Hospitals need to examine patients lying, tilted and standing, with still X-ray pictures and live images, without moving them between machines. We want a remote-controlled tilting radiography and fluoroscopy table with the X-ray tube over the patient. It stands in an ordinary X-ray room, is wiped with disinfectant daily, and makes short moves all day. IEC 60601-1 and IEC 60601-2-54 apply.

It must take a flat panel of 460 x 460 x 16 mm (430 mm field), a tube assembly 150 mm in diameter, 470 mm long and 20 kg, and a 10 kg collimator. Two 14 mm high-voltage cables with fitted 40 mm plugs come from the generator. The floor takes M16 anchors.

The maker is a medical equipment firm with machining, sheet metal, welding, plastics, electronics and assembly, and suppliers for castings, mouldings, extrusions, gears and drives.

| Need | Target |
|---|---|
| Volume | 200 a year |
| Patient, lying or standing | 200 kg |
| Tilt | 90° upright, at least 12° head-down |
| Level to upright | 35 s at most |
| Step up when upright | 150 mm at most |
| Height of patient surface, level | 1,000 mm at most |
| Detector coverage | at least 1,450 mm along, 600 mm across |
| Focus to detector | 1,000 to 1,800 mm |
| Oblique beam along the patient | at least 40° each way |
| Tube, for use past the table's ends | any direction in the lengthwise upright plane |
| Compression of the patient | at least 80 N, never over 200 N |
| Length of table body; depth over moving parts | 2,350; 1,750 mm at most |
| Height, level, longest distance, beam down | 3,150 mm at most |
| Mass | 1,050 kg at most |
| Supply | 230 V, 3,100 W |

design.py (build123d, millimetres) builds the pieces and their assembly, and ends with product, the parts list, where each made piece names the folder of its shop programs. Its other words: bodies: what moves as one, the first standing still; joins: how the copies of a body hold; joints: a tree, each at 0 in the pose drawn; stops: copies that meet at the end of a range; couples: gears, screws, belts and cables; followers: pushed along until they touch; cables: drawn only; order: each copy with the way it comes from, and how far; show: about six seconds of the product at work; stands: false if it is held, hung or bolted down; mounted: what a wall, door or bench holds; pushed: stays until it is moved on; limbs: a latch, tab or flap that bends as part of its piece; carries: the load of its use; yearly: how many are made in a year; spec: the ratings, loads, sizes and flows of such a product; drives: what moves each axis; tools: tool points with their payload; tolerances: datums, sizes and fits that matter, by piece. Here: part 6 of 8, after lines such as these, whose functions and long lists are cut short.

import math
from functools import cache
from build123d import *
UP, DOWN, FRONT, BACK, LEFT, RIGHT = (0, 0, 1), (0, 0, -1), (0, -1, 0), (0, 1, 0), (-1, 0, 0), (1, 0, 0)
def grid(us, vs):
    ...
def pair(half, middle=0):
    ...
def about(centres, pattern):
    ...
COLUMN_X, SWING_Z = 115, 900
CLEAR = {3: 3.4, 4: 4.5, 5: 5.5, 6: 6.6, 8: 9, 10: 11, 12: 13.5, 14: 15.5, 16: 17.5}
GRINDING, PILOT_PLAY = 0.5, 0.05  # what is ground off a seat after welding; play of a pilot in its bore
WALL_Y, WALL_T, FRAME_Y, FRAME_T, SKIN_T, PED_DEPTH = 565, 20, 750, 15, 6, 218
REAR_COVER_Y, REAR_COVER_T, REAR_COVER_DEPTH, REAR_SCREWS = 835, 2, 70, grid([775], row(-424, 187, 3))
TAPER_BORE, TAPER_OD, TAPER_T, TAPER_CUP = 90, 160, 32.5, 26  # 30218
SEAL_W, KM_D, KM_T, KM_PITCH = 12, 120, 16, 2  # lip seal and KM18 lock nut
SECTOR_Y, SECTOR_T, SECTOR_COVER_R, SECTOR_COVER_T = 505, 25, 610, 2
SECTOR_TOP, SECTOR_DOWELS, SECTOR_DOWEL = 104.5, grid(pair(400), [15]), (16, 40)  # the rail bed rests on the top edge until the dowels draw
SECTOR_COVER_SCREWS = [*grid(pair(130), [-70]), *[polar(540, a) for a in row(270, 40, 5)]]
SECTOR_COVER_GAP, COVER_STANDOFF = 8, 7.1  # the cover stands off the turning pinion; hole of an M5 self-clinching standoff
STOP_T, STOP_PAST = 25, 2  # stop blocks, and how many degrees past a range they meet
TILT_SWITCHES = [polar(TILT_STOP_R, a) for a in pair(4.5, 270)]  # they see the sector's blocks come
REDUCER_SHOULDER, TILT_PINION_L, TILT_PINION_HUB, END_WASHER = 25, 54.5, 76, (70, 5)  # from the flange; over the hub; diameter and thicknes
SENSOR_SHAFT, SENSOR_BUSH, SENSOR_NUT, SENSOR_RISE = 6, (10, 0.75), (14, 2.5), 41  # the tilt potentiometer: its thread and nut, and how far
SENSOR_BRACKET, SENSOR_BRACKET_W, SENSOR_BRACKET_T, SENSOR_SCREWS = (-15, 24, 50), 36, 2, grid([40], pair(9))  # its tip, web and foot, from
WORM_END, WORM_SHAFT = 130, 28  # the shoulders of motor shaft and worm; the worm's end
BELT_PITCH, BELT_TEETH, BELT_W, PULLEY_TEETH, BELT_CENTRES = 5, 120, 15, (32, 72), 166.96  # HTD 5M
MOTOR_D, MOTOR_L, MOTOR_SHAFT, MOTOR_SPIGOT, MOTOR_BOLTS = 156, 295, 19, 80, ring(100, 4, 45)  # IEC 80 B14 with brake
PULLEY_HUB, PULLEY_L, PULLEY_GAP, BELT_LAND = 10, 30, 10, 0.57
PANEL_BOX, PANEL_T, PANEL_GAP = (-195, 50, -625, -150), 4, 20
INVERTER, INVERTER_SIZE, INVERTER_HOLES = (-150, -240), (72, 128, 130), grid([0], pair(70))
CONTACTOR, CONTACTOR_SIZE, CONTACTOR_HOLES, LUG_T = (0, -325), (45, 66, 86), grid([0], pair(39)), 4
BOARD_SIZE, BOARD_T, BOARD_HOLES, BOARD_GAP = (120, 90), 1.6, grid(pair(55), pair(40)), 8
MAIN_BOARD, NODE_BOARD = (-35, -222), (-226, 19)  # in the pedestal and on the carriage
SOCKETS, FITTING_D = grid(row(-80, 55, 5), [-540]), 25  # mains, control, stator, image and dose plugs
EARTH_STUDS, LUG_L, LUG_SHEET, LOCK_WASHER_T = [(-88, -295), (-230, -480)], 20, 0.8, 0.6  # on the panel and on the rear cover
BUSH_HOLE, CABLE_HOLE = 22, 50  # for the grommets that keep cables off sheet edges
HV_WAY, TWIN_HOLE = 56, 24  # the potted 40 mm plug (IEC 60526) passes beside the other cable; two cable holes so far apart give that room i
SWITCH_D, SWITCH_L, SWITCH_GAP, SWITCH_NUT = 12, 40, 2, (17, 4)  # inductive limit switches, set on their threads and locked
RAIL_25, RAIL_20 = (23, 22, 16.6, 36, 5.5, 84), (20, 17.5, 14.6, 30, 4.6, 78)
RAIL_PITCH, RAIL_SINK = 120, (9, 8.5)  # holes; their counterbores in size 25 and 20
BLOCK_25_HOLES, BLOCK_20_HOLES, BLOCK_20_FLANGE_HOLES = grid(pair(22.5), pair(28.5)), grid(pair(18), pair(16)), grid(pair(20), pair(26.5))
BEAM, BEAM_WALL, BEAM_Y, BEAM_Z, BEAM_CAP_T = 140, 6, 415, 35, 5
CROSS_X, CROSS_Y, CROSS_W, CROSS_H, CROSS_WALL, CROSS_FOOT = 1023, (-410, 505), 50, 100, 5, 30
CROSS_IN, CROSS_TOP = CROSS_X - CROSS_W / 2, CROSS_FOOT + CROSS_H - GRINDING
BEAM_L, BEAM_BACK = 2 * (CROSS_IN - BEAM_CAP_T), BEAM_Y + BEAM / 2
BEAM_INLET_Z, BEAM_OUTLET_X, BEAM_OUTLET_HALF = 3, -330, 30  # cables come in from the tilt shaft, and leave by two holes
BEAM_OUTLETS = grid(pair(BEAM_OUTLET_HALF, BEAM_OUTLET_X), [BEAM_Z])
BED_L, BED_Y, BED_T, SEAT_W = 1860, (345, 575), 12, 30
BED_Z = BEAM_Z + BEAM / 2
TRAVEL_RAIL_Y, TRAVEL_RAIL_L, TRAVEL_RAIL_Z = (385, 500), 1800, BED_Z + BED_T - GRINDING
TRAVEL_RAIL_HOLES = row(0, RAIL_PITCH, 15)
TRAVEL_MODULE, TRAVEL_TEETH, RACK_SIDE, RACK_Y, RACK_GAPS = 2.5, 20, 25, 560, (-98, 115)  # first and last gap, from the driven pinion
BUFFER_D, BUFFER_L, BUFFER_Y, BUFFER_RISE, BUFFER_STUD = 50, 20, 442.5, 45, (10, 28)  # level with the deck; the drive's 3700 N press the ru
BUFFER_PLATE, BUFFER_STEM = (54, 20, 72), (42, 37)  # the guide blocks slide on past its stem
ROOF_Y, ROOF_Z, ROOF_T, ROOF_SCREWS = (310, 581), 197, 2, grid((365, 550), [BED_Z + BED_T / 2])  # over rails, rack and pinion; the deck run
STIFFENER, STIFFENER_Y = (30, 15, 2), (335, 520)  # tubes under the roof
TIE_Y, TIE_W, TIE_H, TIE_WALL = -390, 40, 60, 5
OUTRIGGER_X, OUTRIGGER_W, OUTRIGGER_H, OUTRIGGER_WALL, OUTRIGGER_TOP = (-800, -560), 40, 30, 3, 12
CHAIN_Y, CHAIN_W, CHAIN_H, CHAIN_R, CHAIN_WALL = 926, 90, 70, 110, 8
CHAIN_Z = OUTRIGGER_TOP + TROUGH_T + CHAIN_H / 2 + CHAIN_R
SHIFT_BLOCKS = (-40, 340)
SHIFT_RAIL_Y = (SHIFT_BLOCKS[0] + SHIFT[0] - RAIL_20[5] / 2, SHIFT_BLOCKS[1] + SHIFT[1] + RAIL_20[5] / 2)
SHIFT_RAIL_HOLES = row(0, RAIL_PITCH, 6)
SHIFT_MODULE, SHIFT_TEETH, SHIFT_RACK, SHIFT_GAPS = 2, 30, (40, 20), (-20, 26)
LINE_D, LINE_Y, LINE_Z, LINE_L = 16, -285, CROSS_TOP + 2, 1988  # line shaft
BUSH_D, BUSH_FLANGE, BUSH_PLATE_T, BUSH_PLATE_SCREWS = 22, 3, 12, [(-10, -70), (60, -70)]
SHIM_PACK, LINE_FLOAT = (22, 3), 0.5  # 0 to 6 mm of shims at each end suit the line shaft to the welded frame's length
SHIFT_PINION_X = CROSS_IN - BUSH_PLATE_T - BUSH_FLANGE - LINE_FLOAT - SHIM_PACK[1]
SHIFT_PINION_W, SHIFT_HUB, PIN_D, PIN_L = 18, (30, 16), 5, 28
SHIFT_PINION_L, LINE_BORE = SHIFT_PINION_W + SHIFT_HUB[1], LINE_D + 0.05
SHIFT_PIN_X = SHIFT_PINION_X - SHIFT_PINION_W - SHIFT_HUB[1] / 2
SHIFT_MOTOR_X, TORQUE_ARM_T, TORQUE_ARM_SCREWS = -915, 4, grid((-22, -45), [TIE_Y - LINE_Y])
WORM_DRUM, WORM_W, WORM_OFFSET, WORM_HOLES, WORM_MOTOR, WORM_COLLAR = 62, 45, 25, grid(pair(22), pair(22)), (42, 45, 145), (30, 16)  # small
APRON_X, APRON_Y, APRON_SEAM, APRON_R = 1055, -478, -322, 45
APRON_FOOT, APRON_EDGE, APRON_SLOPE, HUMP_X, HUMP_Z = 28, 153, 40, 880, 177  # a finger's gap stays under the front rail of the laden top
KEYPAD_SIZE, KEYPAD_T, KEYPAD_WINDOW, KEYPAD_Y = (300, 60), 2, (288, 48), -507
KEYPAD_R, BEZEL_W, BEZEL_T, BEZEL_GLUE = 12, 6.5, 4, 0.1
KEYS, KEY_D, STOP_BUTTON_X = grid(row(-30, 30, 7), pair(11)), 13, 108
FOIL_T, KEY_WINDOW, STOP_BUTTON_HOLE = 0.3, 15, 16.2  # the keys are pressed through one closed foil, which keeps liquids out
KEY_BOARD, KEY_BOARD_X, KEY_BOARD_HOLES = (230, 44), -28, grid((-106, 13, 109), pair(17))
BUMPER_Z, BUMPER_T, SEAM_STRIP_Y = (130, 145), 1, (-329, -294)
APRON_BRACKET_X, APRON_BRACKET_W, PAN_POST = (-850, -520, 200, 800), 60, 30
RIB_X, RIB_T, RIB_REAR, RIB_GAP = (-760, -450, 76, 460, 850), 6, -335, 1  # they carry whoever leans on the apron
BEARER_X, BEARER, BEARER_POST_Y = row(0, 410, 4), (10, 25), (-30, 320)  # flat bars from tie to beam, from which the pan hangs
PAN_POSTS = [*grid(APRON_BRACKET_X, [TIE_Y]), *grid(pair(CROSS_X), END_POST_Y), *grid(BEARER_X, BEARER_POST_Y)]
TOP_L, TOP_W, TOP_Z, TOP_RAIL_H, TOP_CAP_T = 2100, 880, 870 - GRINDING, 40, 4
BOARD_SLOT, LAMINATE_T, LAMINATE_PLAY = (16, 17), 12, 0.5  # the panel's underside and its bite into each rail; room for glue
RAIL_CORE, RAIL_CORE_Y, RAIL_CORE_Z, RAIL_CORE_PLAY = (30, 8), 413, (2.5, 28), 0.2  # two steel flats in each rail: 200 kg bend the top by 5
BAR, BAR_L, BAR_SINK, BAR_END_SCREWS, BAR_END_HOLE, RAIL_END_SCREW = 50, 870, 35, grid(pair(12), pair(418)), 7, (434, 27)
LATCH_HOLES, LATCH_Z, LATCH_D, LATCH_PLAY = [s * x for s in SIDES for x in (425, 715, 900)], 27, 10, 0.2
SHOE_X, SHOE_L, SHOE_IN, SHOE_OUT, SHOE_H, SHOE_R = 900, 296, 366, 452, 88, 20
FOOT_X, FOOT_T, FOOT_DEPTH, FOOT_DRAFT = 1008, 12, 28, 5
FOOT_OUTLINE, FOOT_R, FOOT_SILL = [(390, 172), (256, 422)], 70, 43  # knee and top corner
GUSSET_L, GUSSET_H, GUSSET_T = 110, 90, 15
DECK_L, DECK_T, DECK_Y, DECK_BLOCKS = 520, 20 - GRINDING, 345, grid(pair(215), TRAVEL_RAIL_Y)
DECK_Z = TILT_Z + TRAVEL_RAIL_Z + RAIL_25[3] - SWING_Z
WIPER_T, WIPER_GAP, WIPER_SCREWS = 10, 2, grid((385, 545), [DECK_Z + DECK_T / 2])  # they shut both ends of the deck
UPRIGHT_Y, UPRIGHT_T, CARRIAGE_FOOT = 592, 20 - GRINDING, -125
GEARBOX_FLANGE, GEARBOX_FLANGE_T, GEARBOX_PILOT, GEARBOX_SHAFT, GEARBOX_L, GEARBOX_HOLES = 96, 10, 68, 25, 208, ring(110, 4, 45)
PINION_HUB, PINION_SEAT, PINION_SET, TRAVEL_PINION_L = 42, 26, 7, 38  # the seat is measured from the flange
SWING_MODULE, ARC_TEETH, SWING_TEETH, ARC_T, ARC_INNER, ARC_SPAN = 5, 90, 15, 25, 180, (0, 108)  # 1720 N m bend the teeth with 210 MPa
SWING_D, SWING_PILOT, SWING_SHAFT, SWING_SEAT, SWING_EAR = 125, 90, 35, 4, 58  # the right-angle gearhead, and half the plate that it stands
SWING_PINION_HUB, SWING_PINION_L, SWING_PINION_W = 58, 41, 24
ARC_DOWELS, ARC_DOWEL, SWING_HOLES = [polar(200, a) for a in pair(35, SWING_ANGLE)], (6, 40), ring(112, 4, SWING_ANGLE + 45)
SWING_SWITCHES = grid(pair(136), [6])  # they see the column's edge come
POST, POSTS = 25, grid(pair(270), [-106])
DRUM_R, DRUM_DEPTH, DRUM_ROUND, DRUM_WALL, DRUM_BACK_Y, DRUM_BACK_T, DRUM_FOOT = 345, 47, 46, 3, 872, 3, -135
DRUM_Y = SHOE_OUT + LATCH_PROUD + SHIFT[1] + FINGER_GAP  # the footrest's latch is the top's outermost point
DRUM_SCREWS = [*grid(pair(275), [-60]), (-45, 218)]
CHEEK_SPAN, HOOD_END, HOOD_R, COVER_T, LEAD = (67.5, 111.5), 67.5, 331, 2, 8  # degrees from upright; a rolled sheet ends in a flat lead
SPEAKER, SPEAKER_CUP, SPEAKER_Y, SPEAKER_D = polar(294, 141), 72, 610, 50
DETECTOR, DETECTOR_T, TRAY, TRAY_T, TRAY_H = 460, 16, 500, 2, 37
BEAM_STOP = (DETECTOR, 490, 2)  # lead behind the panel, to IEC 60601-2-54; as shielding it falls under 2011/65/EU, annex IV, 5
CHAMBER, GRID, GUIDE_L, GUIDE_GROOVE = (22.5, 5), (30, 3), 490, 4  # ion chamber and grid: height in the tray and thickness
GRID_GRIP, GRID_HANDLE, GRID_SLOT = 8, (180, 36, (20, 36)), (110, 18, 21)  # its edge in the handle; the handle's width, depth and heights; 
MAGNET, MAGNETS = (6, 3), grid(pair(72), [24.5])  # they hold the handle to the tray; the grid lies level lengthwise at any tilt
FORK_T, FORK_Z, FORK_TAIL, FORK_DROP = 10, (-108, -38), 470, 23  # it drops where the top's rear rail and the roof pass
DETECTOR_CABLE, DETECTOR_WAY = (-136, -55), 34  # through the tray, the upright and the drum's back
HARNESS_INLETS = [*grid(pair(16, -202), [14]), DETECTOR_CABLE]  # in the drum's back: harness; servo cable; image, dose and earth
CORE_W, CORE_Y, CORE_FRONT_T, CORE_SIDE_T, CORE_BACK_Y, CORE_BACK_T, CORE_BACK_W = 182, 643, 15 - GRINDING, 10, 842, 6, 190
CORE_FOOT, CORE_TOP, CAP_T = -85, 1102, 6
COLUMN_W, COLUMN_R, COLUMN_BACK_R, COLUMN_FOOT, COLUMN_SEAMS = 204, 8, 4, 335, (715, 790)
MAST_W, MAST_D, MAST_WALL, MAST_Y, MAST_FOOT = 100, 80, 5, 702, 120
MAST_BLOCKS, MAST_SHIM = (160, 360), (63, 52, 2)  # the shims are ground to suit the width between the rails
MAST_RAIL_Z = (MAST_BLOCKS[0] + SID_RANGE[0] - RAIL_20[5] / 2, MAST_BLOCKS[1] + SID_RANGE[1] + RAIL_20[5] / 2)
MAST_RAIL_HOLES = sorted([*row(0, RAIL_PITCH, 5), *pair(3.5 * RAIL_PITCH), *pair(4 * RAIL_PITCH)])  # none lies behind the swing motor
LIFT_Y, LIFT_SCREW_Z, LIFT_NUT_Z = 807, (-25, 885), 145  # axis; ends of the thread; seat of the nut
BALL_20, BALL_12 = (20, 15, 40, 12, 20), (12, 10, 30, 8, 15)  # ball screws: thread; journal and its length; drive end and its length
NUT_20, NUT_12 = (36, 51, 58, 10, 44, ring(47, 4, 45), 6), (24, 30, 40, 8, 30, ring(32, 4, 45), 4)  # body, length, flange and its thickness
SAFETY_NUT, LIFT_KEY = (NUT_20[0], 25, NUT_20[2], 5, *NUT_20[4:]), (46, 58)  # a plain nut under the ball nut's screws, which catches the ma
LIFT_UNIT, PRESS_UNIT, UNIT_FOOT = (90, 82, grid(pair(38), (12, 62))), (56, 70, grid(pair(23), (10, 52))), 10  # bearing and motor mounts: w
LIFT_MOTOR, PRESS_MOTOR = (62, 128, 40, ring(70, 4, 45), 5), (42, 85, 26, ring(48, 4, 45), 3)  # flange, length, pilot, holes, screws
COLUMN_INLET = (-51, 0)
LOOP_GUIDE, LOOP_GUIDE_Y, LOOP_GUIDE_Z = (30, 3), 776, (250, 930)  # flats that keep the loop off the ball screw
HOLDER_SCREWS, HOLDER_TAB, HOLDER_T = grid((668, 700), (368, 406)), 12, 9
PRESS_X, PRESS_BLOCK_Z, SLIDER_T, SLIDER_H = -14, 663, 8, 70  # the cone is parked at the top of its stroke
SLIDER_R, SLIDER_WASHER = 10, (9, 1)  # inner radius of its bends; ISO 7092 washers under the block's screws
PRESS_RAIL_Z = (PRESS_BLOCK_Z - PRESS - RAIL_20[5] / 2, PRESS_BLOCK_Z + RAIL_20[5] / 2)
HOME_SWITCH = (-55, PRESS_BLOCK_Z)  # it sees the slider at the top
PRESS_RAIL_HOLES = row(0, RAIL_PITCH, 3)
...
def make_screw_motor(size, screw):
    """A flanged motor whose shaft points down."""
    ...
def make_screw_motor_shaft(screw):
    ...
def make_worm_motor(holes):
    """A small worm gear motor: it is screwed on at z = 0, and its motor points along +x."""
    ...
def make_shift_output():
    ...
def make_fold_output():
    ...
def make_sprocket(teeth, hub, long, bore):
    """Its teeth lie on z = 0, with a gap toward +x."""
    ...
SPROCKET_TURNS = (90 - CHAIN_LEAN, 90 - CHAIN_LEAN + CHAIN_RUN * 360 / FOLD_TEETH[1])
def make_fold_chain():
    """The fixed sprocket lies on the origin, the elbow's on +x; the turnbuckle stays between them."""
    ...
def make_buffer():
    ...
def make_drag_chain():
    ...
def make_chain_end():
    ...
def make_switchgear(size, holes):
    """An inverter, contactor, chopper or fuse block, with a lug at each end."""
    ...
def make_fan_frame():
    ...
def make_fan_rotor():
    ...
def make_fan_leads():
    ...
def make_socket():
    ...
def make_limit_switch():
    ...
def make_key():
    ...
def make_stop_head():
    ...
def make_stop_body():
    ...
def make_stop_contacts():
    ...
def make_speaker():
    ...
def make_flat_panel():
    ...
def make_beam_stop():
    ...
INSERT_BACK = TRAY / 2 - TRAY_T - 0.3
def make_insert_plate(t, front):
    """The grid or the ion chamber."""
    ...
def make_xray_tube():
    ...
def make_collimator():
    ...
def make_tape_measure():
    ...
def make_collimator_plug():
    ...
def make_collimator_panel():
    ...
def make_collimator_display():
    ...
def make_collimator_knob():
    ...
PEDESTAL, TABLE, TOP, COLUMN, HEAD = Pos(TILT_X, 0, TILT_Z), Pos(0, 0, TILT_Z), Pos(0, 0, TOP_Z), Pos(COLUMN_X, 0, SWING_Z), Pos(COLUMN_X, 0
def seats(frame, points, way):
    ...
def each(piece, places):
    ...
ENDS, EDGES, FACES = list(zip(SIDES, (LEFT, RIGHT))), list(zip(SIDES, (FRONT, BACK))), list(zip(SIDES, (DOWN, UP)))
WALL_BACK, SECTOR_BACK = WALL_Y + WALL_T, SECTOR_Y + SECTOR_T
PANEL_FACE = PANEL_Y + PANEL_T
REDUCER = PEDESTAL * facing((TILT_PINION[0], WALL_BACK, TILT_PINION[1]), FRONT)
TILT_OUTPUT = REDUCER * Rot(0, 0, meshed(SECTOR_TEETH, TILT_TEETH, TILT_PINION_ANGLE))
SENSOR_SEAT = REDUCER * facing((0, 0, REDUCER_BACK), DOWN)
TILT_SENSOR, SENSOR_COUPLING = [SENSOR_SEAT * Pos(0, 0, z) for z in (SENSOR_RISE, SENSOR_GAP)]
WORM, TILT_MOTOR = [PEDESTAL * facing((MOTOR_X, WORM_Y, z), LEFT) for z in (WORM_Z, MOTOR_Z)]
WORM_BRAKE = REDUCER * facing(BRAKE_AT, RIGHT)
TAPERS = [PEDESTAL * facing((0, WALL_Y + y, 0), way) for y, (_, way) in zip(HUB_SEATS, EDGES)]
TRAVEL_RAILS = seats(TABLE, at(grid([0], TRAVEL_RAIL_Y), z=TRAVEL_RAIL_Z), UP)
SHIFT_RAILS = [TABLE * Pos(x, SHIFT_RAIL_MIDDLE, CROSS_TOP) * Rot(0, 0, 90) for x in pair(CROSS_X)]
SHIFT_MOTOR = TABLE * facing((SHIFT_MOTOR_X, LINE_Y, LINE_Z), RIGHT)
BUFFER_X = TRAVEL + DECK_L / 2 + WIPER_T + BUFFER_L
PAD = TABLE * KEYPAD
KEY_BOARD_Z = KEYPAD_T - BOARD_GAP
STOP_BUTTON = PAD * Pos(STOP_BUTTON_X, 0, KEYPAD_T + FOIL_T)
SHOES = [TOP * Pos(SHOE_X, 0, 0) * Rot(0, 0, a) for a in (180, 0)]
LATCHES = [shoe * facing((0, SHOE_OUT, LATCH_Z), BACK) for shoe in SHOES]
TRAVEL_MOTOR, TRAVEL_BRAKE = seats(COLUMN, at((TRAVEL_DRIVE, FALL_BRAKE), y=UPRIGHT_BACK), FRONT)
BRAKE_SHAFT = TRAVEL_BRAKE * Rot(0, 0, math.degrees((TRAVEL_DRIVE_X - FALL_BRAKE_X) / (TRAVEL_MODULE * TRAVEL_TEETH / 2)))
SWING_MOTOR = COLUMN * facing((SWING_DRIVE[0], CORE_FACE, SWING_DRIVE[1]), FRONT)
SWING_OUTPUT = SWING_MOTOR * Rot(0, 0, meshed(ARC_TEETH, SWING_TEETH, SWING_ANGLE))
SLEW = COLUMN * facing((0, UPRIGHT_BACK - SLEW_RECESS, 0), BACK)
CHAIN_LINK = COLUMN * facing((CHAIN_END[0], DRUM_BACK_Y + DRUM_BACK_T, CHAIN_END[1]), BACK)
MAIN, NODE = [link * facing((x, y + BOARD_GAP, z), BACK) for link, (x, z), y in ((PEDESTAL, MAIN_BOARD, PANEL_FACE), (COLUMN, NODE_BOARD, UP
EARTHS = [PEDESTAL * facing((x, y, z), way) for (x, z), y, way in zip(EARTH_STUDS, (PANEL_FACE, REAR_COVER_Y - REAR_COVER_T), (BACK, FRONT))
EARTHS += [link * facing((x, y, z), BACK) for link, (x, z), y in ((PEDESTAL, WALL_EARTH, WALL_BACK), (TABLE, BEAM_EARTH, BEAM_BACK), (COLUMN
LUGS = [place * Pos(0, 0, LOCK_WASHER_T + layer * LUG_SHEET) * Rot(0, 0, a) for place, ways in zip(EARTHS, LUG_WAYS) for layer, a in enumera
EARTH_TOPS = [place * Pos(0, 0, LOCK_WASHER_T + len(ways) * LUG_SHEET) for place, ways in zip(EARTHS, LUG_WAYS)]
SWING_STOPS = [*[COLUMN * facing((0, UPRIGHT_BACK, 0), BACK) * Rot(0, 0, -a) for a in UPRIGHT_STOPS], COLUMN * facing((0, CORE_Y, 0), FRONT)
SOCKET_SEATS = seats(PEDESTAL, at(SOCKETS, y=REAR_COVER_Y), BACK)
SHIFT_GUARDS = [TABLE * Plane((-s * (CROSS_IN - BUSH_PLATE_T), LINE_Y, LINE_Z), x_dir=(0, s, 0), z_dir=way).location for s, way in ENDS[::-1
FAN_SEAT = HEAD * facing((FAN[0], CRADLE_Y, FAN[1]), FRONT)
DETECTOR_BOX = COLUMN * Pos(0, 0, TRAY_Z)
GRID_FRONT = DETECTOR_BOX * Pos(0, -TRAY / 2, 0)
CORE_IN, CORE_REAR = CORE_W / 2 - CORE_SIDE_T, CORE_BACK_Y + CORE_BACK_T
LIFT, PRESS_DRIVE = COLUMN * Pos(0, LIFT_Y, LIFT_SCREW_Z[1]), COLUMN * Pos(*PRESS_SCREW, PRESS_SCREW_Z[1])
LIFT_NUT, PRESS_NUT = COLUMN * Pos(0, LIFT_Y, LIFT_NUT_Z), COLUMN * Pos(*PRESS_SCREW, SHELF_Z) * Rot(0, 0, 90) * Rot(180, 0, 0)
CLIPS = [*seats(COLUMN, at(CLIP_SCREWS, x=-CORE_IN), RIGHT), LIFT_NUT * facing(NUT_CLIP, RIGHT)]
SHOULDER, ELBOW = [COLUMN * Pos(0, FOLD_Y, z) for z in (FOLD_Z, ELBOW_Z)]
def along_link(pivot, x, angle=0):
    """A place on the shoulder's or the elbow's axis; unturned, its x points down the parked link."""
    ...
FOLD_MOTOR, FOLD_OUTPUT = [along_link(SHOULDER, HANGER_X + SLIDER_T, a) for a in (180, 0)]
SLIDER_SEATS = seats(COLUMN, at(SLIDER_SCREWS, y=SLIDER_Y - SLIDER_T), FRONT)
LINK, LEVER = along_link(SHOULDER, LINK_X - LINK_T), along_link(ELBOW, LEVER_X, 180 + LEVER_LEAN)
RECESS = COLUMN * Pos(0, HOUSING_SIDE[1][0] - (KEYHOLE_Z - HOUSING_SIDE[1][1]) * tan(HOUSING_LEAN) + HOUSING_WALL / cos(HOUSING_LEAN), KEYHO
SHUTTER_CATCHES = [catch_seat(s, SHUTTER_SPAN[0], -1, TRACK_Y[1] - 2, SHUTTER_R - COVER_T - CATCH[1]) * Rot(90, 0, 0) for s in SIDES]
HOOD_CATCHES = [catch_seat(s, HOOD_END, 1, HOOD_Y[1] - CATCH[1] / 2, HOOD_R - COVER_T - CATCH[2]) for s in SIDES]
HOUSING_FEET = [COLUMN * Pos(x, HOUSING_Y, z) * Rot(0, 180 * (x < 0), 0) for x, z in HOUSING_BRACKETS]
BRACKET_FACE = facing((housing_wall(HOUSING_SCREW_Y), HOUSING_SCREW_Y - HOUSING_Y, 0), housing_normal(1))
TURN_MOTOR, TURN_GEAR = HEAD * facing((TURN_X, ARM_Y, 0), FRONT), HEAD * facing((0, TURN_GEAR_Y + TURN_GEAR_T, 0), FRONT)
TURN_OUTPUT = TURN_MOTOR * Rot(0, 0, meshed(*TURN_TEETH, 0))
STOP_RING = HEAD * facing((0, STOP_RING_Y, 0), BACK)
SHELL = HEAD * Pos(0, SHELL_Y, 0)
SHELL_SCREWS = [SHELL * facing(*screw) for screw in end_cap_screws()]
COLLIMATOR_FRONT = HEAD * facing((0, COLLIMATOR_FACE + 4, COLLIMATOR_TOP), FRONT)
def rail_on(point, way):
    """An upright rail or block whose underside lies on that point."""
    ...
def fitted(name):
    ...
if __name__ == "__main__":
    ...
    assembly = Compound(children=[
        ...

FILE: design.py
        PEDESTAL * facing((INVERTER[0], PANEL_FACE, INVERTER[1]), BACK) * make_switchgear(INVERTER_SIZE, INVERTER_HOLES),  # Inverter-1
        PEDESTAL * facing((CONTACTOR[0], PANEL_FACE, CONTACTOR[1]), BACK) * make_switchgear(CONTACTOR_SIZE, CONTACTOR_HOLES),  # Contactor-1
        *each(make_standoff(3, 5.5, BOARD_GAP, 6), seats(PEDESTAL, at(about([MAIN_BOARD], BOARD_HOLES), y=PANEL_FACE), BACK) + seats(COLUMN, at(NODE_POSTS, y=UPRIGHT_BACK), BACK)),  # Board standoff
        *each(make_control_board(), [MAIN, NODE]),  # Control board
        *each(make_limit_switch(), seats(PEDESTAL, at(TILT_SWITCHES, y=SECTOR_BACK + STOP_T + SWITCH_GAP), FRONT) + seats(COLUMN, at(SWING_SWITCHES, y=CORE_Y - SWITCH_GAP), BACK) + seats(COLUMN, at([HOME_SWITCH], y=SLIDER_Y + SWITCH_GAP), FRONT)),  # Limit switch
        *each(make_nut(SWITCH_D, *SWITCH_NUT), seats(PEDESTAL, at(TILT_SWITCHES, y=WALL_BACK), BACK) + seats(COLUMN, at(SWING_SWITCHES, y=UPRIGHT_BACK), BACK) + seats(COLUMN, at([HOME_SWITCH], y=HOUSING_Y), FRONT)),  # Switch nut
        SOCKET_SEATS[0] * make_socket(),  # Mains socket-1
        SOCKET_SEATS[1] * make_socket(),  # Control socket-1
        SOCKET_SEATS[2] * make_socket(),  # Stator socket-1
        SOCKET_SEATS[3] * make_socket(),  # Image socket-1
        SOCKET_SEATS[4] * make_socket(),  # Dose socket-1
        *each(make_nut(FITTING_D, 32, 6), seats(PEDESTAL, at(SOCKETS, y=REAR_COVER_Y - REAR_COVER_T), FRONT)),  # Fitting nut
        *each(make_stud(5, 15), [place * Pos(0, 0, -t) for place, t in zip(EARTHS, (PANEL_T, REAR_COVER_T))]),  # Earth stud
        *each(make_sleeve(5.3, (10, 0, LOCK_WASHER_T)), EARTHS),  # Earth lock washer
        *each(make_ring_terminal(), LUGS),  # Earth lug
        *each(make_nut(5, 8, 4.7), EARTH_TOPS[:2]),  # Earth nut
        REDUCER * make_reducer_case(),  # Reducer case-1
        TILT_OUTPUT * make_reducer_output(),  # Reducer output-1
        WORM * make_reducer_worm(),  # Reducer worm-1
        WORM_BRAKE * make_worm_brake(),  # Worm brake-1
        WORM * Pos(0, 0, -2 * WORM_END) * Rot(180, 0, 0) * make_worm_brake_rotor(),  # Worm brake rotor-1
        TILT_SENSOR * make_potentiometer(),  # Tilt sensor-1
        TILT_SENSOR * make_potentiometer_shaft(),  # Tilt sensor shaft-1
        SENSOR_SEAT * make_sensor_bracket(),  # Sensor bracket-1
        SENSOR_COUPLING * make_coupling(SENSOR_SHAFT),  # Sensor coupling-1
        TILT_SENSOR * facing((0, 0, -SENSOR_BRACKET_T), DOWN) * make_nut(SENSOR_BUSH[0], *SENSOR_NUT),  # Sensor nut-1
        TILT_MOTOR * make_tilt_motor(),  # Tilt motor-1
        TILT_MOTOR * make_tilt_rotor(),  # Tilt rotor-1
        TILT_MOTOR * Pos(0, 0, PULLEY_GAP) * make_pulley(PULLEY_TEETH[0], MOTOR_SHAFT),  # Motor pulley-1
        WORM * Pos(0, 0, PULLEY_GAP) * make_pulley(PULLEY_TEETH[1], WORM_SHAFT),  # Worm pulley-1
        TILT_MOTOR * Pos(0, 0, PULLEY_GAP + (PULLEY_HUB + PULLEY_L) / 2) * Rot(0, 0, 90) * make_belt(),  # Tilt belt-1
        TILT_OUTPUT * Pos(0, 0, REDUCER_SHOULDER) * make_tilt_pinion(),  # Tilt pinion-1
        TILT_OUTPUT * Pos(0, 0, REDUCER_SHOULDER + TILT_PINION_L) * make_end_washer(),  # End washer-1
        *each(make_taper_cup(), TAPERS),  # Taper cup
        *each(make_taper_cone(), TAPERS),  # Taper cone
        PEDESTAL * facing((0, WALL_Y, 0), BACK) * make_shaft_seal(),  # Shaft seal-1
        TAPERS[1] * Pos(0, 0, TAPER_T) * make_lock_nut(TAPER_BORE, KM_D, KM_T),  # Tilt lock nut-1
        PEDESTAL * facing((0, SECTOR_BACK, 0), BACK) * make_tilt_shaft(),  # Tilt shaft-1
        PEDESTAL * facing((0, SECTOR_BACK, 0), FRONT) * make_sector(),  # Sector-1
        PEDESTAL * facing((0, SECTOR_Y - SECTOR_COVER_GAP, 0), FRONT) * make_sector_cover(),  # Sector cover-1
        *each(make_sleeve(5, (COVER_STANDOFF, 0, SECTOR_COVER_GAP + SECTOR_COVER_T)), seats(PEDESTAL, at(SECTOR_COVER_SCREWS, y=SECTOR_Y - SECTOR_COVER_GAP - SECTOR_COVER_T), BACK)),  # Sector standoff
        *each(make_dowel(*SECTOR_DOWEL), seats(PEDESTAL, at(SECTOR_DOWELS, y=SECTOR_BACK), FRONT)),  # Sector dowel
        TABLE * Pos(0, BEAM_Y, BEAM_Z) * make_beam(),  # Beam-1
        *each(make_beam_cap(), [TABLE * facing((s * BEAM_L / 2, BEAM_Y, BEAM_Z), way) for s, way in ENDS]),  # Beam cap
        PEDESTAL * Pos(0, BEAM_BACK, 0) * make_sector_pad(),  # Sector pad-1
        TABLE * Pos(0, 0, BED_Z) * make_rail_bed(),  # Rail bed-1
        *each(make_cross_arm(), [TABLE * Pos(x, 0, 0) for x in pair(CROSS_X)]),  # Cross arm
        TABLE * Pos(0, TIE_Y, CROSS_FOOT + TIE_H / 2) * make_tie(),  # Tie-1
        *each(make_shift_stop(), [TABLE * Pos(x, SHIFT_RAIL_Y[1], CROSS_TOP) for x in pair(CROSS_X)]),  # Shift stop
        *each(make_apron_rib(), [TABLE * Pos(x, 0, 0) for x in RIB_X]),  # Apron rib

        *each(make_pan_bearer(), [TABLE * Pos(x, 0, APRON_FOOT) for x in BEARER_X]),  # Pan bearer
        TABLE * make_drive_roof(),  # Drive roof-1
        *each(make_roof_stiffener(), [TABLE * Pos(0, y, ROOF_Z - STIFFENER[1] / 2) for y in STIFFENER_Y]),  # Roof stiffener
        *each(make_outrigger(), [TABLE * Pos(x, 0, OUTRIGGER_TOP) for x in OUTRIGGER_X]),  # Outrigger
        TABLE * Pos(0, CHAIN_Y, OUTRIGGER_TOP) * make_chain_trough(),  # Chain trough-1
        *each(make_buffer_plate(), [TABLE * Pos(x, BUFFER_Y, BED_Z + BED_T) for x in pair(BUFFER_X + BUFFER_PLATE[1] / 2)]),  # Buffer plate
        *each(make_buffer(), [TABLE * facing((-s * BUFFER_X, BUFFER_Y, BED_Z + BED_T + BUFFER_RISE), way) for s, way in ENDS[::-1]]),  # Buffer
        *each(make_rail(RAIL_25, TRAVEL_RAIL_L, TRAVEL_RAIL_HOLES, 6, RAIL_SINK[0]), TRAVEL_RAILS),  # Travel rail
        *each(make_rail_block(RAIL_25, 47, 70, 14, BLOCK_25_HOLES, 8, 14), seats(TABLE * Pos(COLUMN_X, 0, 0), at(DECK_BLOCKS, z=TRAVEL_RAIL_Z), UP)),  # Travel block
        TABLE * Pos(RACK_X, RACK_Y, TRAVEL_RAIL_Z) * make_travel_rack(),  # Travel rack-1
        TABLE * Pos(0, CHAIN_Y, CHAIN_Z) * make_drag_chain(),  # Drag chain-1
        TABLE * facing((BEAM_OUTLET_X, BEAM_Y - BEAM / 2, BEAM_Z), FRONT) * make_cable_bush(BEAM_WALL),  # Beam grommet-1
        *each(make_cable_bush(BEAM_WALL, CABLE_HOLE, 3), seats(TABLE, at(BEAM_OUTLETS, y=BEAM_BACK), BACK)),  # Large grommet
        COLUMN * facing((COLUMN_INLET[0], CORE_REAR, COLUMN_INLET[1]), BACK) * make_cable_bush(CORE_BACK_T, HV_WAY + 4),  # Column grommet-1
        COLUMN * facing((DETECTOR_CABLE[0], TRAY / 2, DETECTOR_CABLE[1]), BACK) * make_cable_bush(TRAY_T),  # Tray grommet-1
        *each(make_cable_bush(DRUM_BACK_T), seats(COLUMN, at(HARNESS_INLETS, y=DRUM_BACK_Y + DRUM_BACK_T), BACK)),  # Drum grommet
        *each(make_rail(RAIL_20, SHIFT_RAIL_Y[1] - SHIFT_RAIL_Y[0], SHIFT_RAIL_HOLES, 5, RAIL_SINK[1]), SHIFT_RAILS),  # Shift rail
        *each(make_rail_block(RAIL_20, 44, 44, 8, BLOCK_20_HOLES, 5, 6), [TABLE * Pos(x, y, CROSS_TOP) * Rot(0, 0, 90) for x, y in grid(pair(CROSS_X), SHIFT_BLOCKS)]),  # Shift block
        TABLE * Pos(0, LINE_Y, LINE_Z) * make_line_shaft(),  # Line shaft-1
        *each(make_shift_pinion(), [TABLE * facing((s * (SHIFT_PIN_X - SHIFT_HUB[1] / 2), LINE_Y, LINE_Z), way) * Rot(0, 0, 90) for s, way in ENDS]),  # Shift pinion
        *each(make_spring_pin(), [TABLE * Pos(x, LINE_Y, LINE_Z) for x in LINE_PINS]),  # Spring pin
        *each(make_sleeve(LINE_BORE, (SHIM_PACK[0], 0, SHIM_PACK[1])), [*[TABLE * facing((s * SHIFT_PINION_X, LINE_Y, LINE_Z), way) for s, way in ENDS], along_link(ELBOW, LINK_X)]),  # Shim pack
        *each(make_sleeve(LINE_BORE, (28, -BUSH_FLANGE, 0), (BUSH_D + 0.04, 0, BUSH_PLATE_T)), [TABLE * facing((s * (CROSS_IN - BUSH_PLATE_T), LINE_Y, LINE_Z), way) for s, way in ENDS]),  # Line bush
        *each(make_bush_plate(), [TABLE * Pos(x, LINE_Y, LINE_Z) for x in pair(CROSS_IN - BUSH_PLATE_T / 2)]),  # Bush plate
        *each(make_shift_guard(), SHIFT_GUARDS),  # Shift guard
        SHIFT_MOTOR * make_worm_motor(WORM_HOLES),  # Shift motor-1
        SHIFT_MOTOR * make_shift_output(),  # Shift motor output-1
        TABLE * Pos(SHIFT_MOTOR_X, LINE_Y, LINE_Z) * make_torque_arm(),  # Torque arm-1
        TABLE * make_apron(),  # Apron-1
        TABLE * make_front_bumper(),  # Front bumper-1
        *each(make_apron_bracket(), [TABLE * Pos(x, TIE_Y, APRON_FOOT) for x in APRON_BRACKET_X]),  # Apron bracket
        TABLE * Pos(-APRON_X, 0, 0) * make_left_end_cover(),  # Left end cover-1
        TABLE * Pos(APRON_X, 0, 0) * make_right_end_cover(),  # Right end cover-1
        *each(make_end_bumper(), [TABLE * Pos(x, 0, 0) for x in (-APRON_X - BUMPER_T, APRON_X)]),  # End bumper
        *each(make_seam_strip(), [TABLE * Pos(x, 0, 0) for x in (-APRON_X - BUMPER_T, APRON_X)]),  # Seam strip
        *each(make_standoff(5, 8, PAN_POST, 8), seats(TABLE, at(PAN_POSTS, z=APRON_FOOT), DOWN)),  # Pan standoff
        TABLE * make_belly_pan(),  # Belly pan-1
        PAD * make_keypad_plate(),  # Keypad plate-1
        PAD * Pos(0, 0, KEYPAD_T) * make_keypad_foil(),  # Keypad foil-1
        PAD * Pos(0, 0, BEZEL_GLUE) * make_keypad_bezel(),  # Keypad bezel-1
        *each(make_sleeve(3, (STANDOFF_HOLE, 0, BOARD_GAP)), seats(PAD, at(KEY_BOARD_POSTS, z=KEYPAD_T), DOWN)),  # Keypad standoff
        PAD * Pos(KEY_BOARD_X, 0, KEY_BOARD_Z - BOARD_T) * make_keypad_board(),  # Keypad board-1
        *each(make_key(), seats(PAD, at(KEYS, z=KEY_BOARD_Z), UP)),  # Key
        STOP_BUTTON * make_stop_body(),  # Stop button-1
        STOP_BUTTON * make_stop_head(),  # Stop button head-1
        STOP_BUTTON * Pos(0, 0, -FOIL_T) * make_sleeve(16, (20, -KEYPAD_T - 4, -KEYPAD_T)),  # Stop button nut-1
        STOP_BUTTON * make_stop_contacts(),  # Stop button contacts-1
        TOP * Pos(0, 0, BOARD_SLOT[0]) * make_top_panel(),  # Top panel-1
        *each(make_top_rail(), [TOP * Rot(0, 0, a) for a in (180, 0)]),  # Top rail
        *each(make_rail_core(), [TOP * Rot(0, 0, a) * Pos(0, 0, z) for a in (180, 0) for z in RAIL_CORE_Z]),  # Rail core
        *each(make_top_end(), [TOP * Rot(0, 0, a) * Pos(TOP_INSIDE / 2, 0, 0) for a in (180, 0)]),  # Top end
        *each(make_top_bar(), [TOP * Pos(x, 0, 0) for x in pair(CROSS_X)]),  # Top bar
        *each(make_shift_rack(), [TOP * Pos(x, LINE_Y, SHIFT_RACK[1] - BAR) * Rot(0, 0, 90) * Rot(180, 0, 0) for x in pair(CROSS_X - BAR / 2 - SHIFT_RACK[0] / 2)]),  # Shift rack
        TOP * Rot(0, 0, 180) * Pos(TOP_L / 2, 0, -0.5) * make_head_bar_cover(),  # Head bar cover-1
        TOP * Pos(TOP_L / 2, 0, -0.5) * make_foot_bar_cover(),  # Foot bar cover-1
        *each(make_footrest_shoe(), SHOES),  # Footrest shoe
        TOP * Pos(FOOT_X, 0, 0) * make_footboard(),  # Footboard-1
        *each(make_gusset(), [TOP * Pos(FOOT_X, y, SHOE_H) for y in pair(FOOT_OUTLINE[0][0] - GUSSET_T / 2)]),  # Gusset
        TOP * Pos(FOOT_X, 0, 0) * make_tread(),  # Tread-1
        TOP * Pos(FOOT_X + FOOT_T, 0, 0) * make_foot_back(),  # Foot back-1
        *each(make_latch_leaf(), [shoe * Pos(0, SHOE_OUT, LATCH_Z) for shoe in SHOES]),  # Latch leaf
        *each(make_latch_pin(), LATCHES),  # Latch pin
        COLUMN * Pos(0, 0, DECK_Z) * make_deck(),  # Deck-1
        *each(make_deck_wiper(), [COLUMN * Pos(x, 0, 0) for x in pair((DECK_L + WIPER_T) / 2)]),  # Deck wiper
        COLUMN * Pos(0, UPRIGHT_Y, 0) * make_upright(),  # Upright-1
        *each(make_detector_fork(), [COLUMN * Pos(x, 0, 0) for x in pair((TRAY + FORK_T) / 2)]),  # Detector fork
        DETECTOR_BOX * make_detector_tray(),  # Detector tray-1
        *each(make_detector_guide(), [DETECTOR_BOX * Rot(0, 0, a) for a in (180, 0)]),  # Detector guide
        DETECTOR_BOX * Pos(0, 0, TRAY_H) * make_detector_lid(),  # Detector lid-1
        DETECTOR_BOX * Pos(0, 0, TRAY_T) * make_beam_stop(),  # Beam stop-1
        DETECTOR_BOX * Pos(0, 0, TRAY_T + BEAM_STOP[2]) * make_flat_panel(),  # Flat panel-1
        DETECTOR_BOX * Pos(0, 0, CHAMBER[0]) * make_insert_plate(CHAMBER[1], INSERT_BACK),  # Ion chamber-1
        DETECTOR_BOX * Pos(0, 0, GRID[0]) * make_insert_plate(GRID[1], TRAY / 2 + GRID_GRIP),  # Grid-1
        GRID_FRONT * make_grid_handle(),  # Grid handle-1
        *each(make_magnet(), seats(GRID_FRONT, at(MAGNETS, y=0), FRONT)),  # Magnet
        TRAVEL_MOTOR * Rot(0, 0, 180) * make_servo_gear_motor(),  # Travel motor-1
        TRAVEL_MOTOR * make_servo_output(GEARBOX_SHAFT, PINION_SEAT, TRAVEL_PINION_L),  # Travel motor output-1
        TRAVEL_BRAKE * make_fall_brake(),  # Fall brake-1
        BRAKE_SHAFT * make_servo_output(GEARBOX_SHAFT, PINION_SEAT, TRAVEL_PINION_L),  # Fall brake shaft-1
        *each(make_travel_pinion(), [shaft * Pos(0, 0, PINION_SEAT) for shaft in (TRAVEL_MOTOR, BRAKE_SHAFT)]),  # Travel pinion
        SLEW * make_slew_outer_ring(),  # Slew outer ring-1
        SLEW * make_slew_inner_ring(),  # Slew inner ring-1
        COLUMN * facing((0, UPRIGHT_BACK + ARC_T, 0), FRONT) * make_swing_arc(),  # Swing arc-1
        *each(make_dowel(*ARC_DOWEL), seats(COLUMN, at(ARC_DOWELS, y=UPRIGHT_BACK + ARC_T), FRONT)),  # Arc dowel
        *each(make_swing_stop(), SWING_STOPS),  # Swing stop
        *each(make_drum_post(), seats(COLUMN, at(POSTS, y=UPRIGHT_BACK), BACK)),  # Drum post
        COLUMN * Pos(0, DRUM_BACK_Y, 0) * make_drum_back(),  # Drum back-1
        *each(make_drum_cheek(), [COLUMN * Pos(0, DRUM_BACK_Y - CHEEK_W / 2, 0) * Rot(0, 0, a) for a in (180, 0)]),  # Drum cheek
        COLUMN * facing((0, TRACK_Y[0], 0), BACK) * Rot(0, 0, 180) * make_front_track(),  # Front track-1
        COLUMN * facing((0, TRACK_Y[1], 0), FRONT) * make_rear_track(),  # Rear track-1
        *each(make_shutter(), [COLUMN * Pos(0, sum(TRACK_Y) / 2, 0) * Rot(0, 0, a) for a in (180, 0)]),  # Shutter
        *each(make_shutter_catch(), SHUTTER_CATCHES + HOOD_CATCHES),  # Shutter catch
        CHAIN_LINK * make_chain_end(),  # Chain end-1
        COLUMN * Pos(0, DRUM_Y, 0) * make_foot_cover(),  # Foot cover-1
        *each(make_sleeve(4.3, (8, 0, UPRIGHT_Y - DRUM_Y - DRUM_WALL)), seats(COLUMN, at(DRUM_SCREWS, y=UPRIGHT_Y), FRONT)),  # Cover spacer
        COLUMN * Pos(SPEAKER[0], DRUM_Y, SPEAKER[1]) * make_speaker_cup(),  # Speaker cup-1
        COLUMN * facing((SPEAKER[0], SPEAKER_Y, SPEAKER[1]), FRONT) * make_speaker(),  # Speaker-1
        COLUMN * facing((0, CORE_Y, 0), FRONT) * make_slew_spigot(),  # Slew spigot-1
        COLUMN * Pos(0, CORE_Y, 0) * make_core_front(),  # Core front-1
        COLUMN * Pos(-CORE_IN - CORE_SIDE_T / 2, 0, 0) * make_core_side(),  # Core side-1
        COLUMN * Pos(CORE_IN + CORE_SIDE_T / 2, 0, 0) * make_right_core_side(),  # Right core side-1
        *each(make_loop_guide(), [COLUMN * Pos(x, LOOP_GUIDE_Y, 0) for x in pair(CORE_IN - LOOP_GUIDE[0] / 2)]),  # Loop guide
        COLUMN * Pos(0, CORE_BACK_Y, 0) * make_drive_plate(),  # Drive plate-1
        SWING_MOTOR * make_angle_gear_motor(),  # Swing motor-1
        SWING_OUTPUT * make_servo_output(SWING_SHAFT, SWING_SEAT, SWING_PINION_L),  # Swing motor output-1
        SWING_OUTPUT * Pos(0, 0, SWING_SEAT) * make_swing_pinion(),  # Swing pinion-1
        *each(make_rail(RAIL_20, MAST_RAIL_Z[1] - MAST_RAIL_Z[0], MAST_RAIL_HOLES, 6), [rail_on((-s * (CORE_IN + GRINDING), MAST_Y, MAST_RAIL_MIDDLE), way) for s, way in ENDS[::-1]]),  # Mast rail
        *each(make_rail_block(RAIL_20, 42, 63, 10, BLOCK_20_FLANGE_HOLES, CLEAR[5], 10), [rail_on((-s * (CORE_IN + GRINDING), MAST_Y, z), way) for s, way in ENDS[::-1] for z in MAST_BLOCKS]),  # Mast block
        LIFT * make_ball_screw(BALL_20, LIFT_SCREW_Z[1] - LIFT_SCREW_Z[0]),  # Lift screw-1
        LIFT_NUT * make_ball_nut(BALL_20, NUT_20),  # Lift nut-1
        LIFT_NUT * facing((0, 0, -NUT_20[3] - SAFETY_NUT[3]), DOWN) * make_ball_nut(BALL_20, SAFETY_NUT),  # Safety nut-1
        LIFT * make_lift_key(),  # Lift key-1
        LIFT * make_support_unit(LIFT_UNIT, BALL_20, LIFT_MOTOR, CORE_BACK_Y - LIFT_Y, 6),  # Lift support-1
        LIFT * make_support_race(BALL_20),  # Lift support race-1
        LIFT * Pos(0, 0, BALL_20[2] - 12) * make_lock_nut(BALL_20[1], BALL_20[1] + 7, 9),  # Lift lock nut-1
        LIFT * Pos(0, 0, BALL_20[2] + 4) * make_coupling(BALL_20[3]),  # Lift coupling-1
        LIFT * Pos(0, 0, LIFT_UNIT[1]) * make_screw_motor(LIFT_MOTOR, BALL_20),  # Lift motor-1
        LIFT * Pos(0, 0, LIFT_UNIT[1]) * make_screw_motor_shaft(BALL_20),  # Lift motor shaft-1
        COLUMN * Pos(0, LIFT_Y, LIFT_SCREW_Z[0]) * make_tail_block(),  # Tail block-1
        COLUMN * Pos(0, LIFT_Y, LIFT_SCREW_Z[0]) * make_sleeve(BALL_20[1] - 0.01, (BALL_20[1] + 8, -9, 0)),  # Tail race-1
        *each(make_cable_clip(), CLIPS),  # Cable clip
        *each(make_hood(), [COLUMN * Pos(0, HOOD_MIDDLE, 0) * Rot(0, 0, a) for a in (180, 0)]),  # Hood
        COLUMN * Pos(0, HOUSING_Y, 0) * make_column_front(),  # Column front-1
        COLUMN * Pos(0, CORE_REAR + COVER_T, 0) * make_column_back(),  # Column back-1
        *each(make_column_strip(), [COLUMN * Pos(x, 0, 0) for x in pair(COLUMN_W / 2 - 1.5 * COVER_T)]),  # Column strip
        COLUMN * Pos(0, 0, CORE_TOP) * make_column_cap(),  # Column cap-1
        COLUMN * make_cup_holder(),  # Cup holder-1
        *each(make_sleeve(4, (CLINCH_HOLE, -0.9, 0), (7.9, 0, 2)), seats(COLUMN, at(HOLDER_SCREWS, x=COVER_T - COLUMN_W / 2), RIGHT) + [foot * BRACKET_FACE * facing((0, 0, -COVER_T), DOWN) for foot in HOUSING_FEET]),  # Clinch nut
        rail_on((PRESS_X, CORE_Y, PRESS_RAIL_MIDDLE), FRONT) * make_rail(RAIL_20, PRESS_RAIL_Z[1] - PRESS_RAIL_Z[0], PRESS_RAIL_HOLES, 5, RAIL_SINK[1]),  # Press rail-1
        rail_on((PRESS_X, CORE_Y, PRESS_BLOCK_Z), FRONT) * make_rail_block(RAIL_20, 44, 44, 8, BLOCK_20_HOLES, 5, 6),  # Press block-1
        PRESS_DRIVE * make_ball_screw(BALL_12, PRESS_SCREW_Z[1] - PRESS_SCREW_Z[0]),  # Press screw-1
        PRESS_NUT * make_ball_nut(BALL_12, NUT_12),  # Press nut-1
        PRESS_DRIVE * make_support_unit(PRESS_UNIT, BALL_12, PRESS_MOTOR, HOUSING_Y - PRESS_SCREW[1], CLEAR[5]),  # Press support-1
        PRESS_DRIVE * make_support_race(BALL_12),  # Press support race-1
        PRESS_DRIVE * Pos(0, 0, BALL_12[2] - 12) * make_lock_nut(BALL_12[1], BALL_12[1] + 7, 9),  # Press lock nut-1
        PRESS_DRIVE * Pos(0, 0, BALL_12[2] + 4) * make_coupling(BALL_12[3]),  # Press coupling-1
        PRESS_DRIVE * Pos(0, 0, PRESS_UNIT[1]) * make_screw_motor(PRESS_MOTOR, BALL_12),  # Press motor-1
        PRESS_DRIVE * Pos(0, 0, PRESS_UNIT[1]) * make_screw_motor_shaft(BALL_12),  # Press motor shaft-1
        COLUMN * make_press_slider(),  # Press slider-1
        *each(make_sleeve(5.3, (SLIDER_WASHER[0], 0, SLIDER_WASHER[1])), SLIDER_SEATS),  # Slider washer
        FOLD_MOTOR * make_worm_motor(FOLD_HOLES),  # Fold motor-1
        FOLD_OUTPUT * make_fold_output(),  # Fold motor output-1
        along_link(SHOULDER, SPROCKET_X, SPROCKET_TURNS[0]) * make_sprocket(FOLD_TEETH[0], FIXED_HUB, HANGER_X - SPROCKET_X, FOLD_JOURNAL[1]),  # Fixed sprocket-1
        along_link(SHOULDER, SPROCKET_X) * make_sleeve(FOLD_JOURNAL[0] + 0.05, (FOLD_JOURNAL[1] + 0.04, 0, FOLD_JOURNAL[2])),  # Shoulder bush-1
        LINK * make_fold_link(),  # Fold link-1
        LINK * Pos(0, 0, LINK_T) * make_chain_case(),  # Chain case-1

        along_link(SHOULDER, SPROCKET_X + SPROCKET_T / 2) * make_fold_chain(),  # Fold chain-1
        along_link(ELBOW, LINK_X - LINK_T) * make_elbow_pin(),  # Elbow pin-1
        along_link(ELBOW, ELBOW_END) * make_sleeve(ELBOW_PIN[2] + 0.4, (ELBOW_WASHER[0], 0, ELBOW_WASHER[1])),  # Elbow washer-1
        along_link(ELBOW, SPROCKET_X, SPROCKET_TURNS[1]) * make_sprocket(FOLD_TEETH[1], ELBOW_HUB, ELBOW_END - ELBOW_PLAY - SPROCKET_X, BUSH_D),  # Elbow sprocket-1
        along_link(ELBOW, SPROCKET_X) * make_sleeve(ELBOW_PIN[0] + 0.07, (28, -BUSH_FLANGE, 0), (BUSH_D + 0.04, 0, ELBOW_BUSH_L)),  # Elbow bush-1
        LEVER * make_fold_lever(),  # Fold lever-1
        LINK * make_sleeve(5.3, (20, -1, 0)),  # Lever washer-1
        ELBOW * make_cone_arm(),  # Cone arm-1
        ELBOW * facing((0, 0, CONE_Z), FRONT) * make_cone(),  # Cone-1
        *each(make_housing_bracket(), HOUSING_FEET),  # Housing bracket
        COLUMN * make_compression_housing(),  # Compression housing-1
        RECESS * make_cone_recess(),  # Cone recess-1
        COLUMN * Pos(0, MAST_Y, 0) * make_mast(),  # Mast-1
        COLUMN * Pos(0, MAST_Y, MAST_TOP) * make_mast_cap(),  # Mast cap-1
        *each(make_mast_shim(), [COLUMN * facing((s * MAST_SEAT[0], MAST_Y, z), way) for s, way in ENDS for z in MAST_BLOCKS]),  # Mast shim
        HEAD * make_tube_arm(),  # Tube arm-1
        *each(make_arm_oval(), [HEAD * facing((s * ARM / 2, *OVAL_AT), way) for s, way in ENDS]),  # Arm oval
        LIFT_NUT * make_nut_block(),  # Nut block-1
        HEAD * facing((0, SLEEVE_Y, 0), BACK) * make_turn_sleeve(),  # Turn sleeve-1
        HEAD * facing((0, SLEEVE_Y, 0), BACK) * make_bearing_ring(*TURN_FRONT, True),  # Front bearing outer ring-1
        HEAD * facing((0, SLEEVE_Y, 0), BACK) * make_bearing_ring(*TURN_FRONT, False),  # Front bearing inner ring-1
        HEAD * facing((0, SLEEVE_Y + SLEEVE_L - TURN_REAR[2], 0), BACK) * make_bearing_ring(*TURN_REAR, True),  # Rear bearing outer ring-1
        HEAD * facing((0, SLEEVE_Y + SLEEVE_L - TURN_REAR[2], 0), BACK) * make_bearing_ring(*TURN_REAR, False),  # Rear bearing inner ring-1
        HEAD * facing((0, ARM_Y, 0), FRONT) * make_turn_plate(),  # Turn plate-1
        HEAD * facing((0, TURN_PLATE_Y, 0), FRONT) * make_turn_case(),  # Turn case-1
        HEAD * make_turn_hood(),  # Turn hood-1
        HEAD * facing((ARM / 2, TURN_LEAD_Y, 0), RIGHT) * make_cable_bush(ARM_WALL),  # Arm grommet-1
        TURN_MOTOR * make_turn_motor(),  # Turn motor-1
        TURN_OUTPUT * make_servo_output(TURN_SHAFT, TURN_SEAT, TURN_PINION_L, TURN_PILOT),  # Turn motor output-1
        TURN_OUTPUT * Pos(0, 0, TURN_SEAT) * make_turn_pinion(),  # Turn pinion-1
        TURN_GEAR * make_turn_gear(),  # Turn gear-1
        HEAD * facing((0, SPINDLE_Y, 0), BACK) * make_turn_spindle(),  # Turn spindle-1
        *each(make_circlip(), seats(HEAD, [(0, y, 0) for y in CIRCLIP_Y], BACK)),  # Circlip
        STOP_RING * make_stop_ring(),  # Stop ring-1
        STOP_RING * facing((SPINDLE_BORE / 2, 0, 0), RIGHT) * make_dowel(*STOP_PIN),  # Stop pin-1
        *each(make_dowel(*SPINDLE_DOWEL), seats(HEAD, at(SPINDLE_DOWELS, y=CRADLE_Y), BACK)),  # Spindle dowel
        *each(make_dowel(*TUBE_DOWEL), seats(HEAD, at(TUBE_DOWELS, y=SPINDLE_Y), FRONT)),  # Tube dowel
        HEAD * Pos(0, CRADLE_Y, 0) * make_cradle(),  # Cradle-1
        *each(make_tube_saddle(), [HEAD * Pos(x, 0, TUBE_Z) for x in pair(SADDLE_X)]),  # Tube saddle
        *each(make_tube_clamp(), [HEAD * Pos(x, 0, TUBE_Z) for x in pair(SADDLE_X)]),  # Tube clamp
        HEAD * make_xray_tube(),  # X-ray tube-1
        HEAD * Pos(0, 0, PORT_Z) * make_collimator_collar(),  # Collimator collar-1
        HEAD * Pos(0, 0, COLLIMATOR_TOP) * make_collimator(),  # Collimator-1
        COLLIMATOR_FRONT * make_collimator_panel(),  # Collimator panel-1
        HEAD * Pos(-COLLIMATOR[0] / 2, 0, COLLIMATOR_TOP) * make_tape_measure(),  # Tape measure-1
        HEAD * Pos(0, 0, COLLIMATOR_TOP) * facing(COLLIMATOR_PLUG, BACK) * make_collimator_plug(),  # Collimator plug-1
        COLLIMATOR_FRONT * Pos(0, 0, 4) * make_collimator_display(),  # Collimator display-1
        *each(make_collimator_knob(), seats(COLLIMATOR_FRONT, at(COLLIMATOR_KNOBS, z=4), UP)),  # Collimator knob
        SHELL * make_rear_shell(),  # Rear shell-1
        SHELL * make_front_shell(),  # Front shell-1
        *each(make_tube_end_cap(), [SHELL * Rot(0, 0, a) for a in (180, 0)]),  # Tube end cap
        *each(make_sleeve(4, (5, -4, 0)), [screw * Pos(0, 0, -SHELL_WALL - END_CAP_PLAY - 0.2) for screw in SHELL_SCREWS]),  # Insert
        *each(make_sleeve(5.3, (10, 0, SHELL_Y + SKIRT[1] - SHELL_WALL - SPINDLE_Y)), seats(HEAD, at(CRADLE_SCREWS, y=SPINDLE_Y), BACK)),  # Shell spacer
        FAN_SEAT * make_fan_frame(),  # Fan frame-1
        FAN_SEAT * make_fan_rotor(),  # Fan rotor-1
        FAN_SEAT * make_fan_leads(),  # Fan leads-1
        *each(make_nut(4, 7, 3.2), seats(FAN_SEAT, [(x, y, FAN_FL) for y, x in FAN_HOLES], UP)),  # Fan nut
        *fitted("Button screw M3x6"),  # Button screw M3x6
        *fitted("Button screw M3x8"),  # Button screw M3x8
        *fitted("Button screw M4x8"),  # Button screw M4x8
        *fitted("Button screw M4x10"),  # Button screw M4x10
        *fitted("Button screw M4x12"),  # Button screw M4x12
        *fitted("Button screw M4x30"),  # Button screw M4x30
        *fitted("Button screw M4x40"),  # Button screw M4x40
        *fitted("Button screw M5x8"),  # Button screw M5x8
        *fitted("Button screw M5x10"),  # Button screw M5x10
        *fitted("Button screw M5x12"),  # Button screw M5x12
        *fitted("Button screw M5x16"),  # Button screw M5x16
        *fitted("Button screw M5x20"),  # Button screw M5x20
        *fitted("Button screw M5x30"),  # Button screw M5x30
        *fitted("Button screw M8x12"),  # Button screw M8x12
        *fitted("Button screw M8x20"),  # Button screw M8x20
        *fitted("Button screw M8x25"),  # Button screw M8x25
        *fitted("Button screw M8x30"),  # Button screw M8x30
        *fitted("Cap screw M3x12"),  # Cap screw M3x12
        *fitted("Cap screw M4x12"),  # Cap screw M4x12
        *fitted("Cap screw M5x12"),  # Cap screw M5x12
        *fitted("Cap screw M5x14"),  # Cap screw M5x14
        *fitted("Cap screw M5x16"),  # Cap screw M5x16
        *fitted("Cap screw M5x20"),  # Cap screw M5x20
        *fitted("Cap screw M5x50"),  # Cap screw M5x50
        *fitted("Cap screw M5x60"),  # Cap screw M5x60
        *fitted("Cap screw M6x16"),  # Cap screw M6x16
        *fitted("Cap screw M6x20"),  # Cap screw M6x20
        *fitted("Cap screw M6x25"),  # Cap screw M6x25
        *fitted("Cap screw M6x30"),  # Cap screw M6x30
        *fitted("Cap screw M6x40"),  # Cap screw M6x40
        *fitted("Cap screw M6x50"),  # Cap screw M6x50
        *fitted("Cap screw M8x12"),  # Cap screw M8x12
        *fitted("Cap screw M8x16"),  # Cap screw M8x16
        *fitted("Cap screw M8x20"),  # Cap screw M8x20
        *fitted("Cap screw M8x25"),  # Cap screw M8x25
        *fitted("Cap screw M8x30"),  # Cap screw M8x30
        *fitted("Cap screw M8x35"),  # Cap screw M8x35
        *fitted("Cap screw M12x35"),  # Cap screw M12x35
        *fitted("Cap screw M14x40"),  # Cap screw M14x40
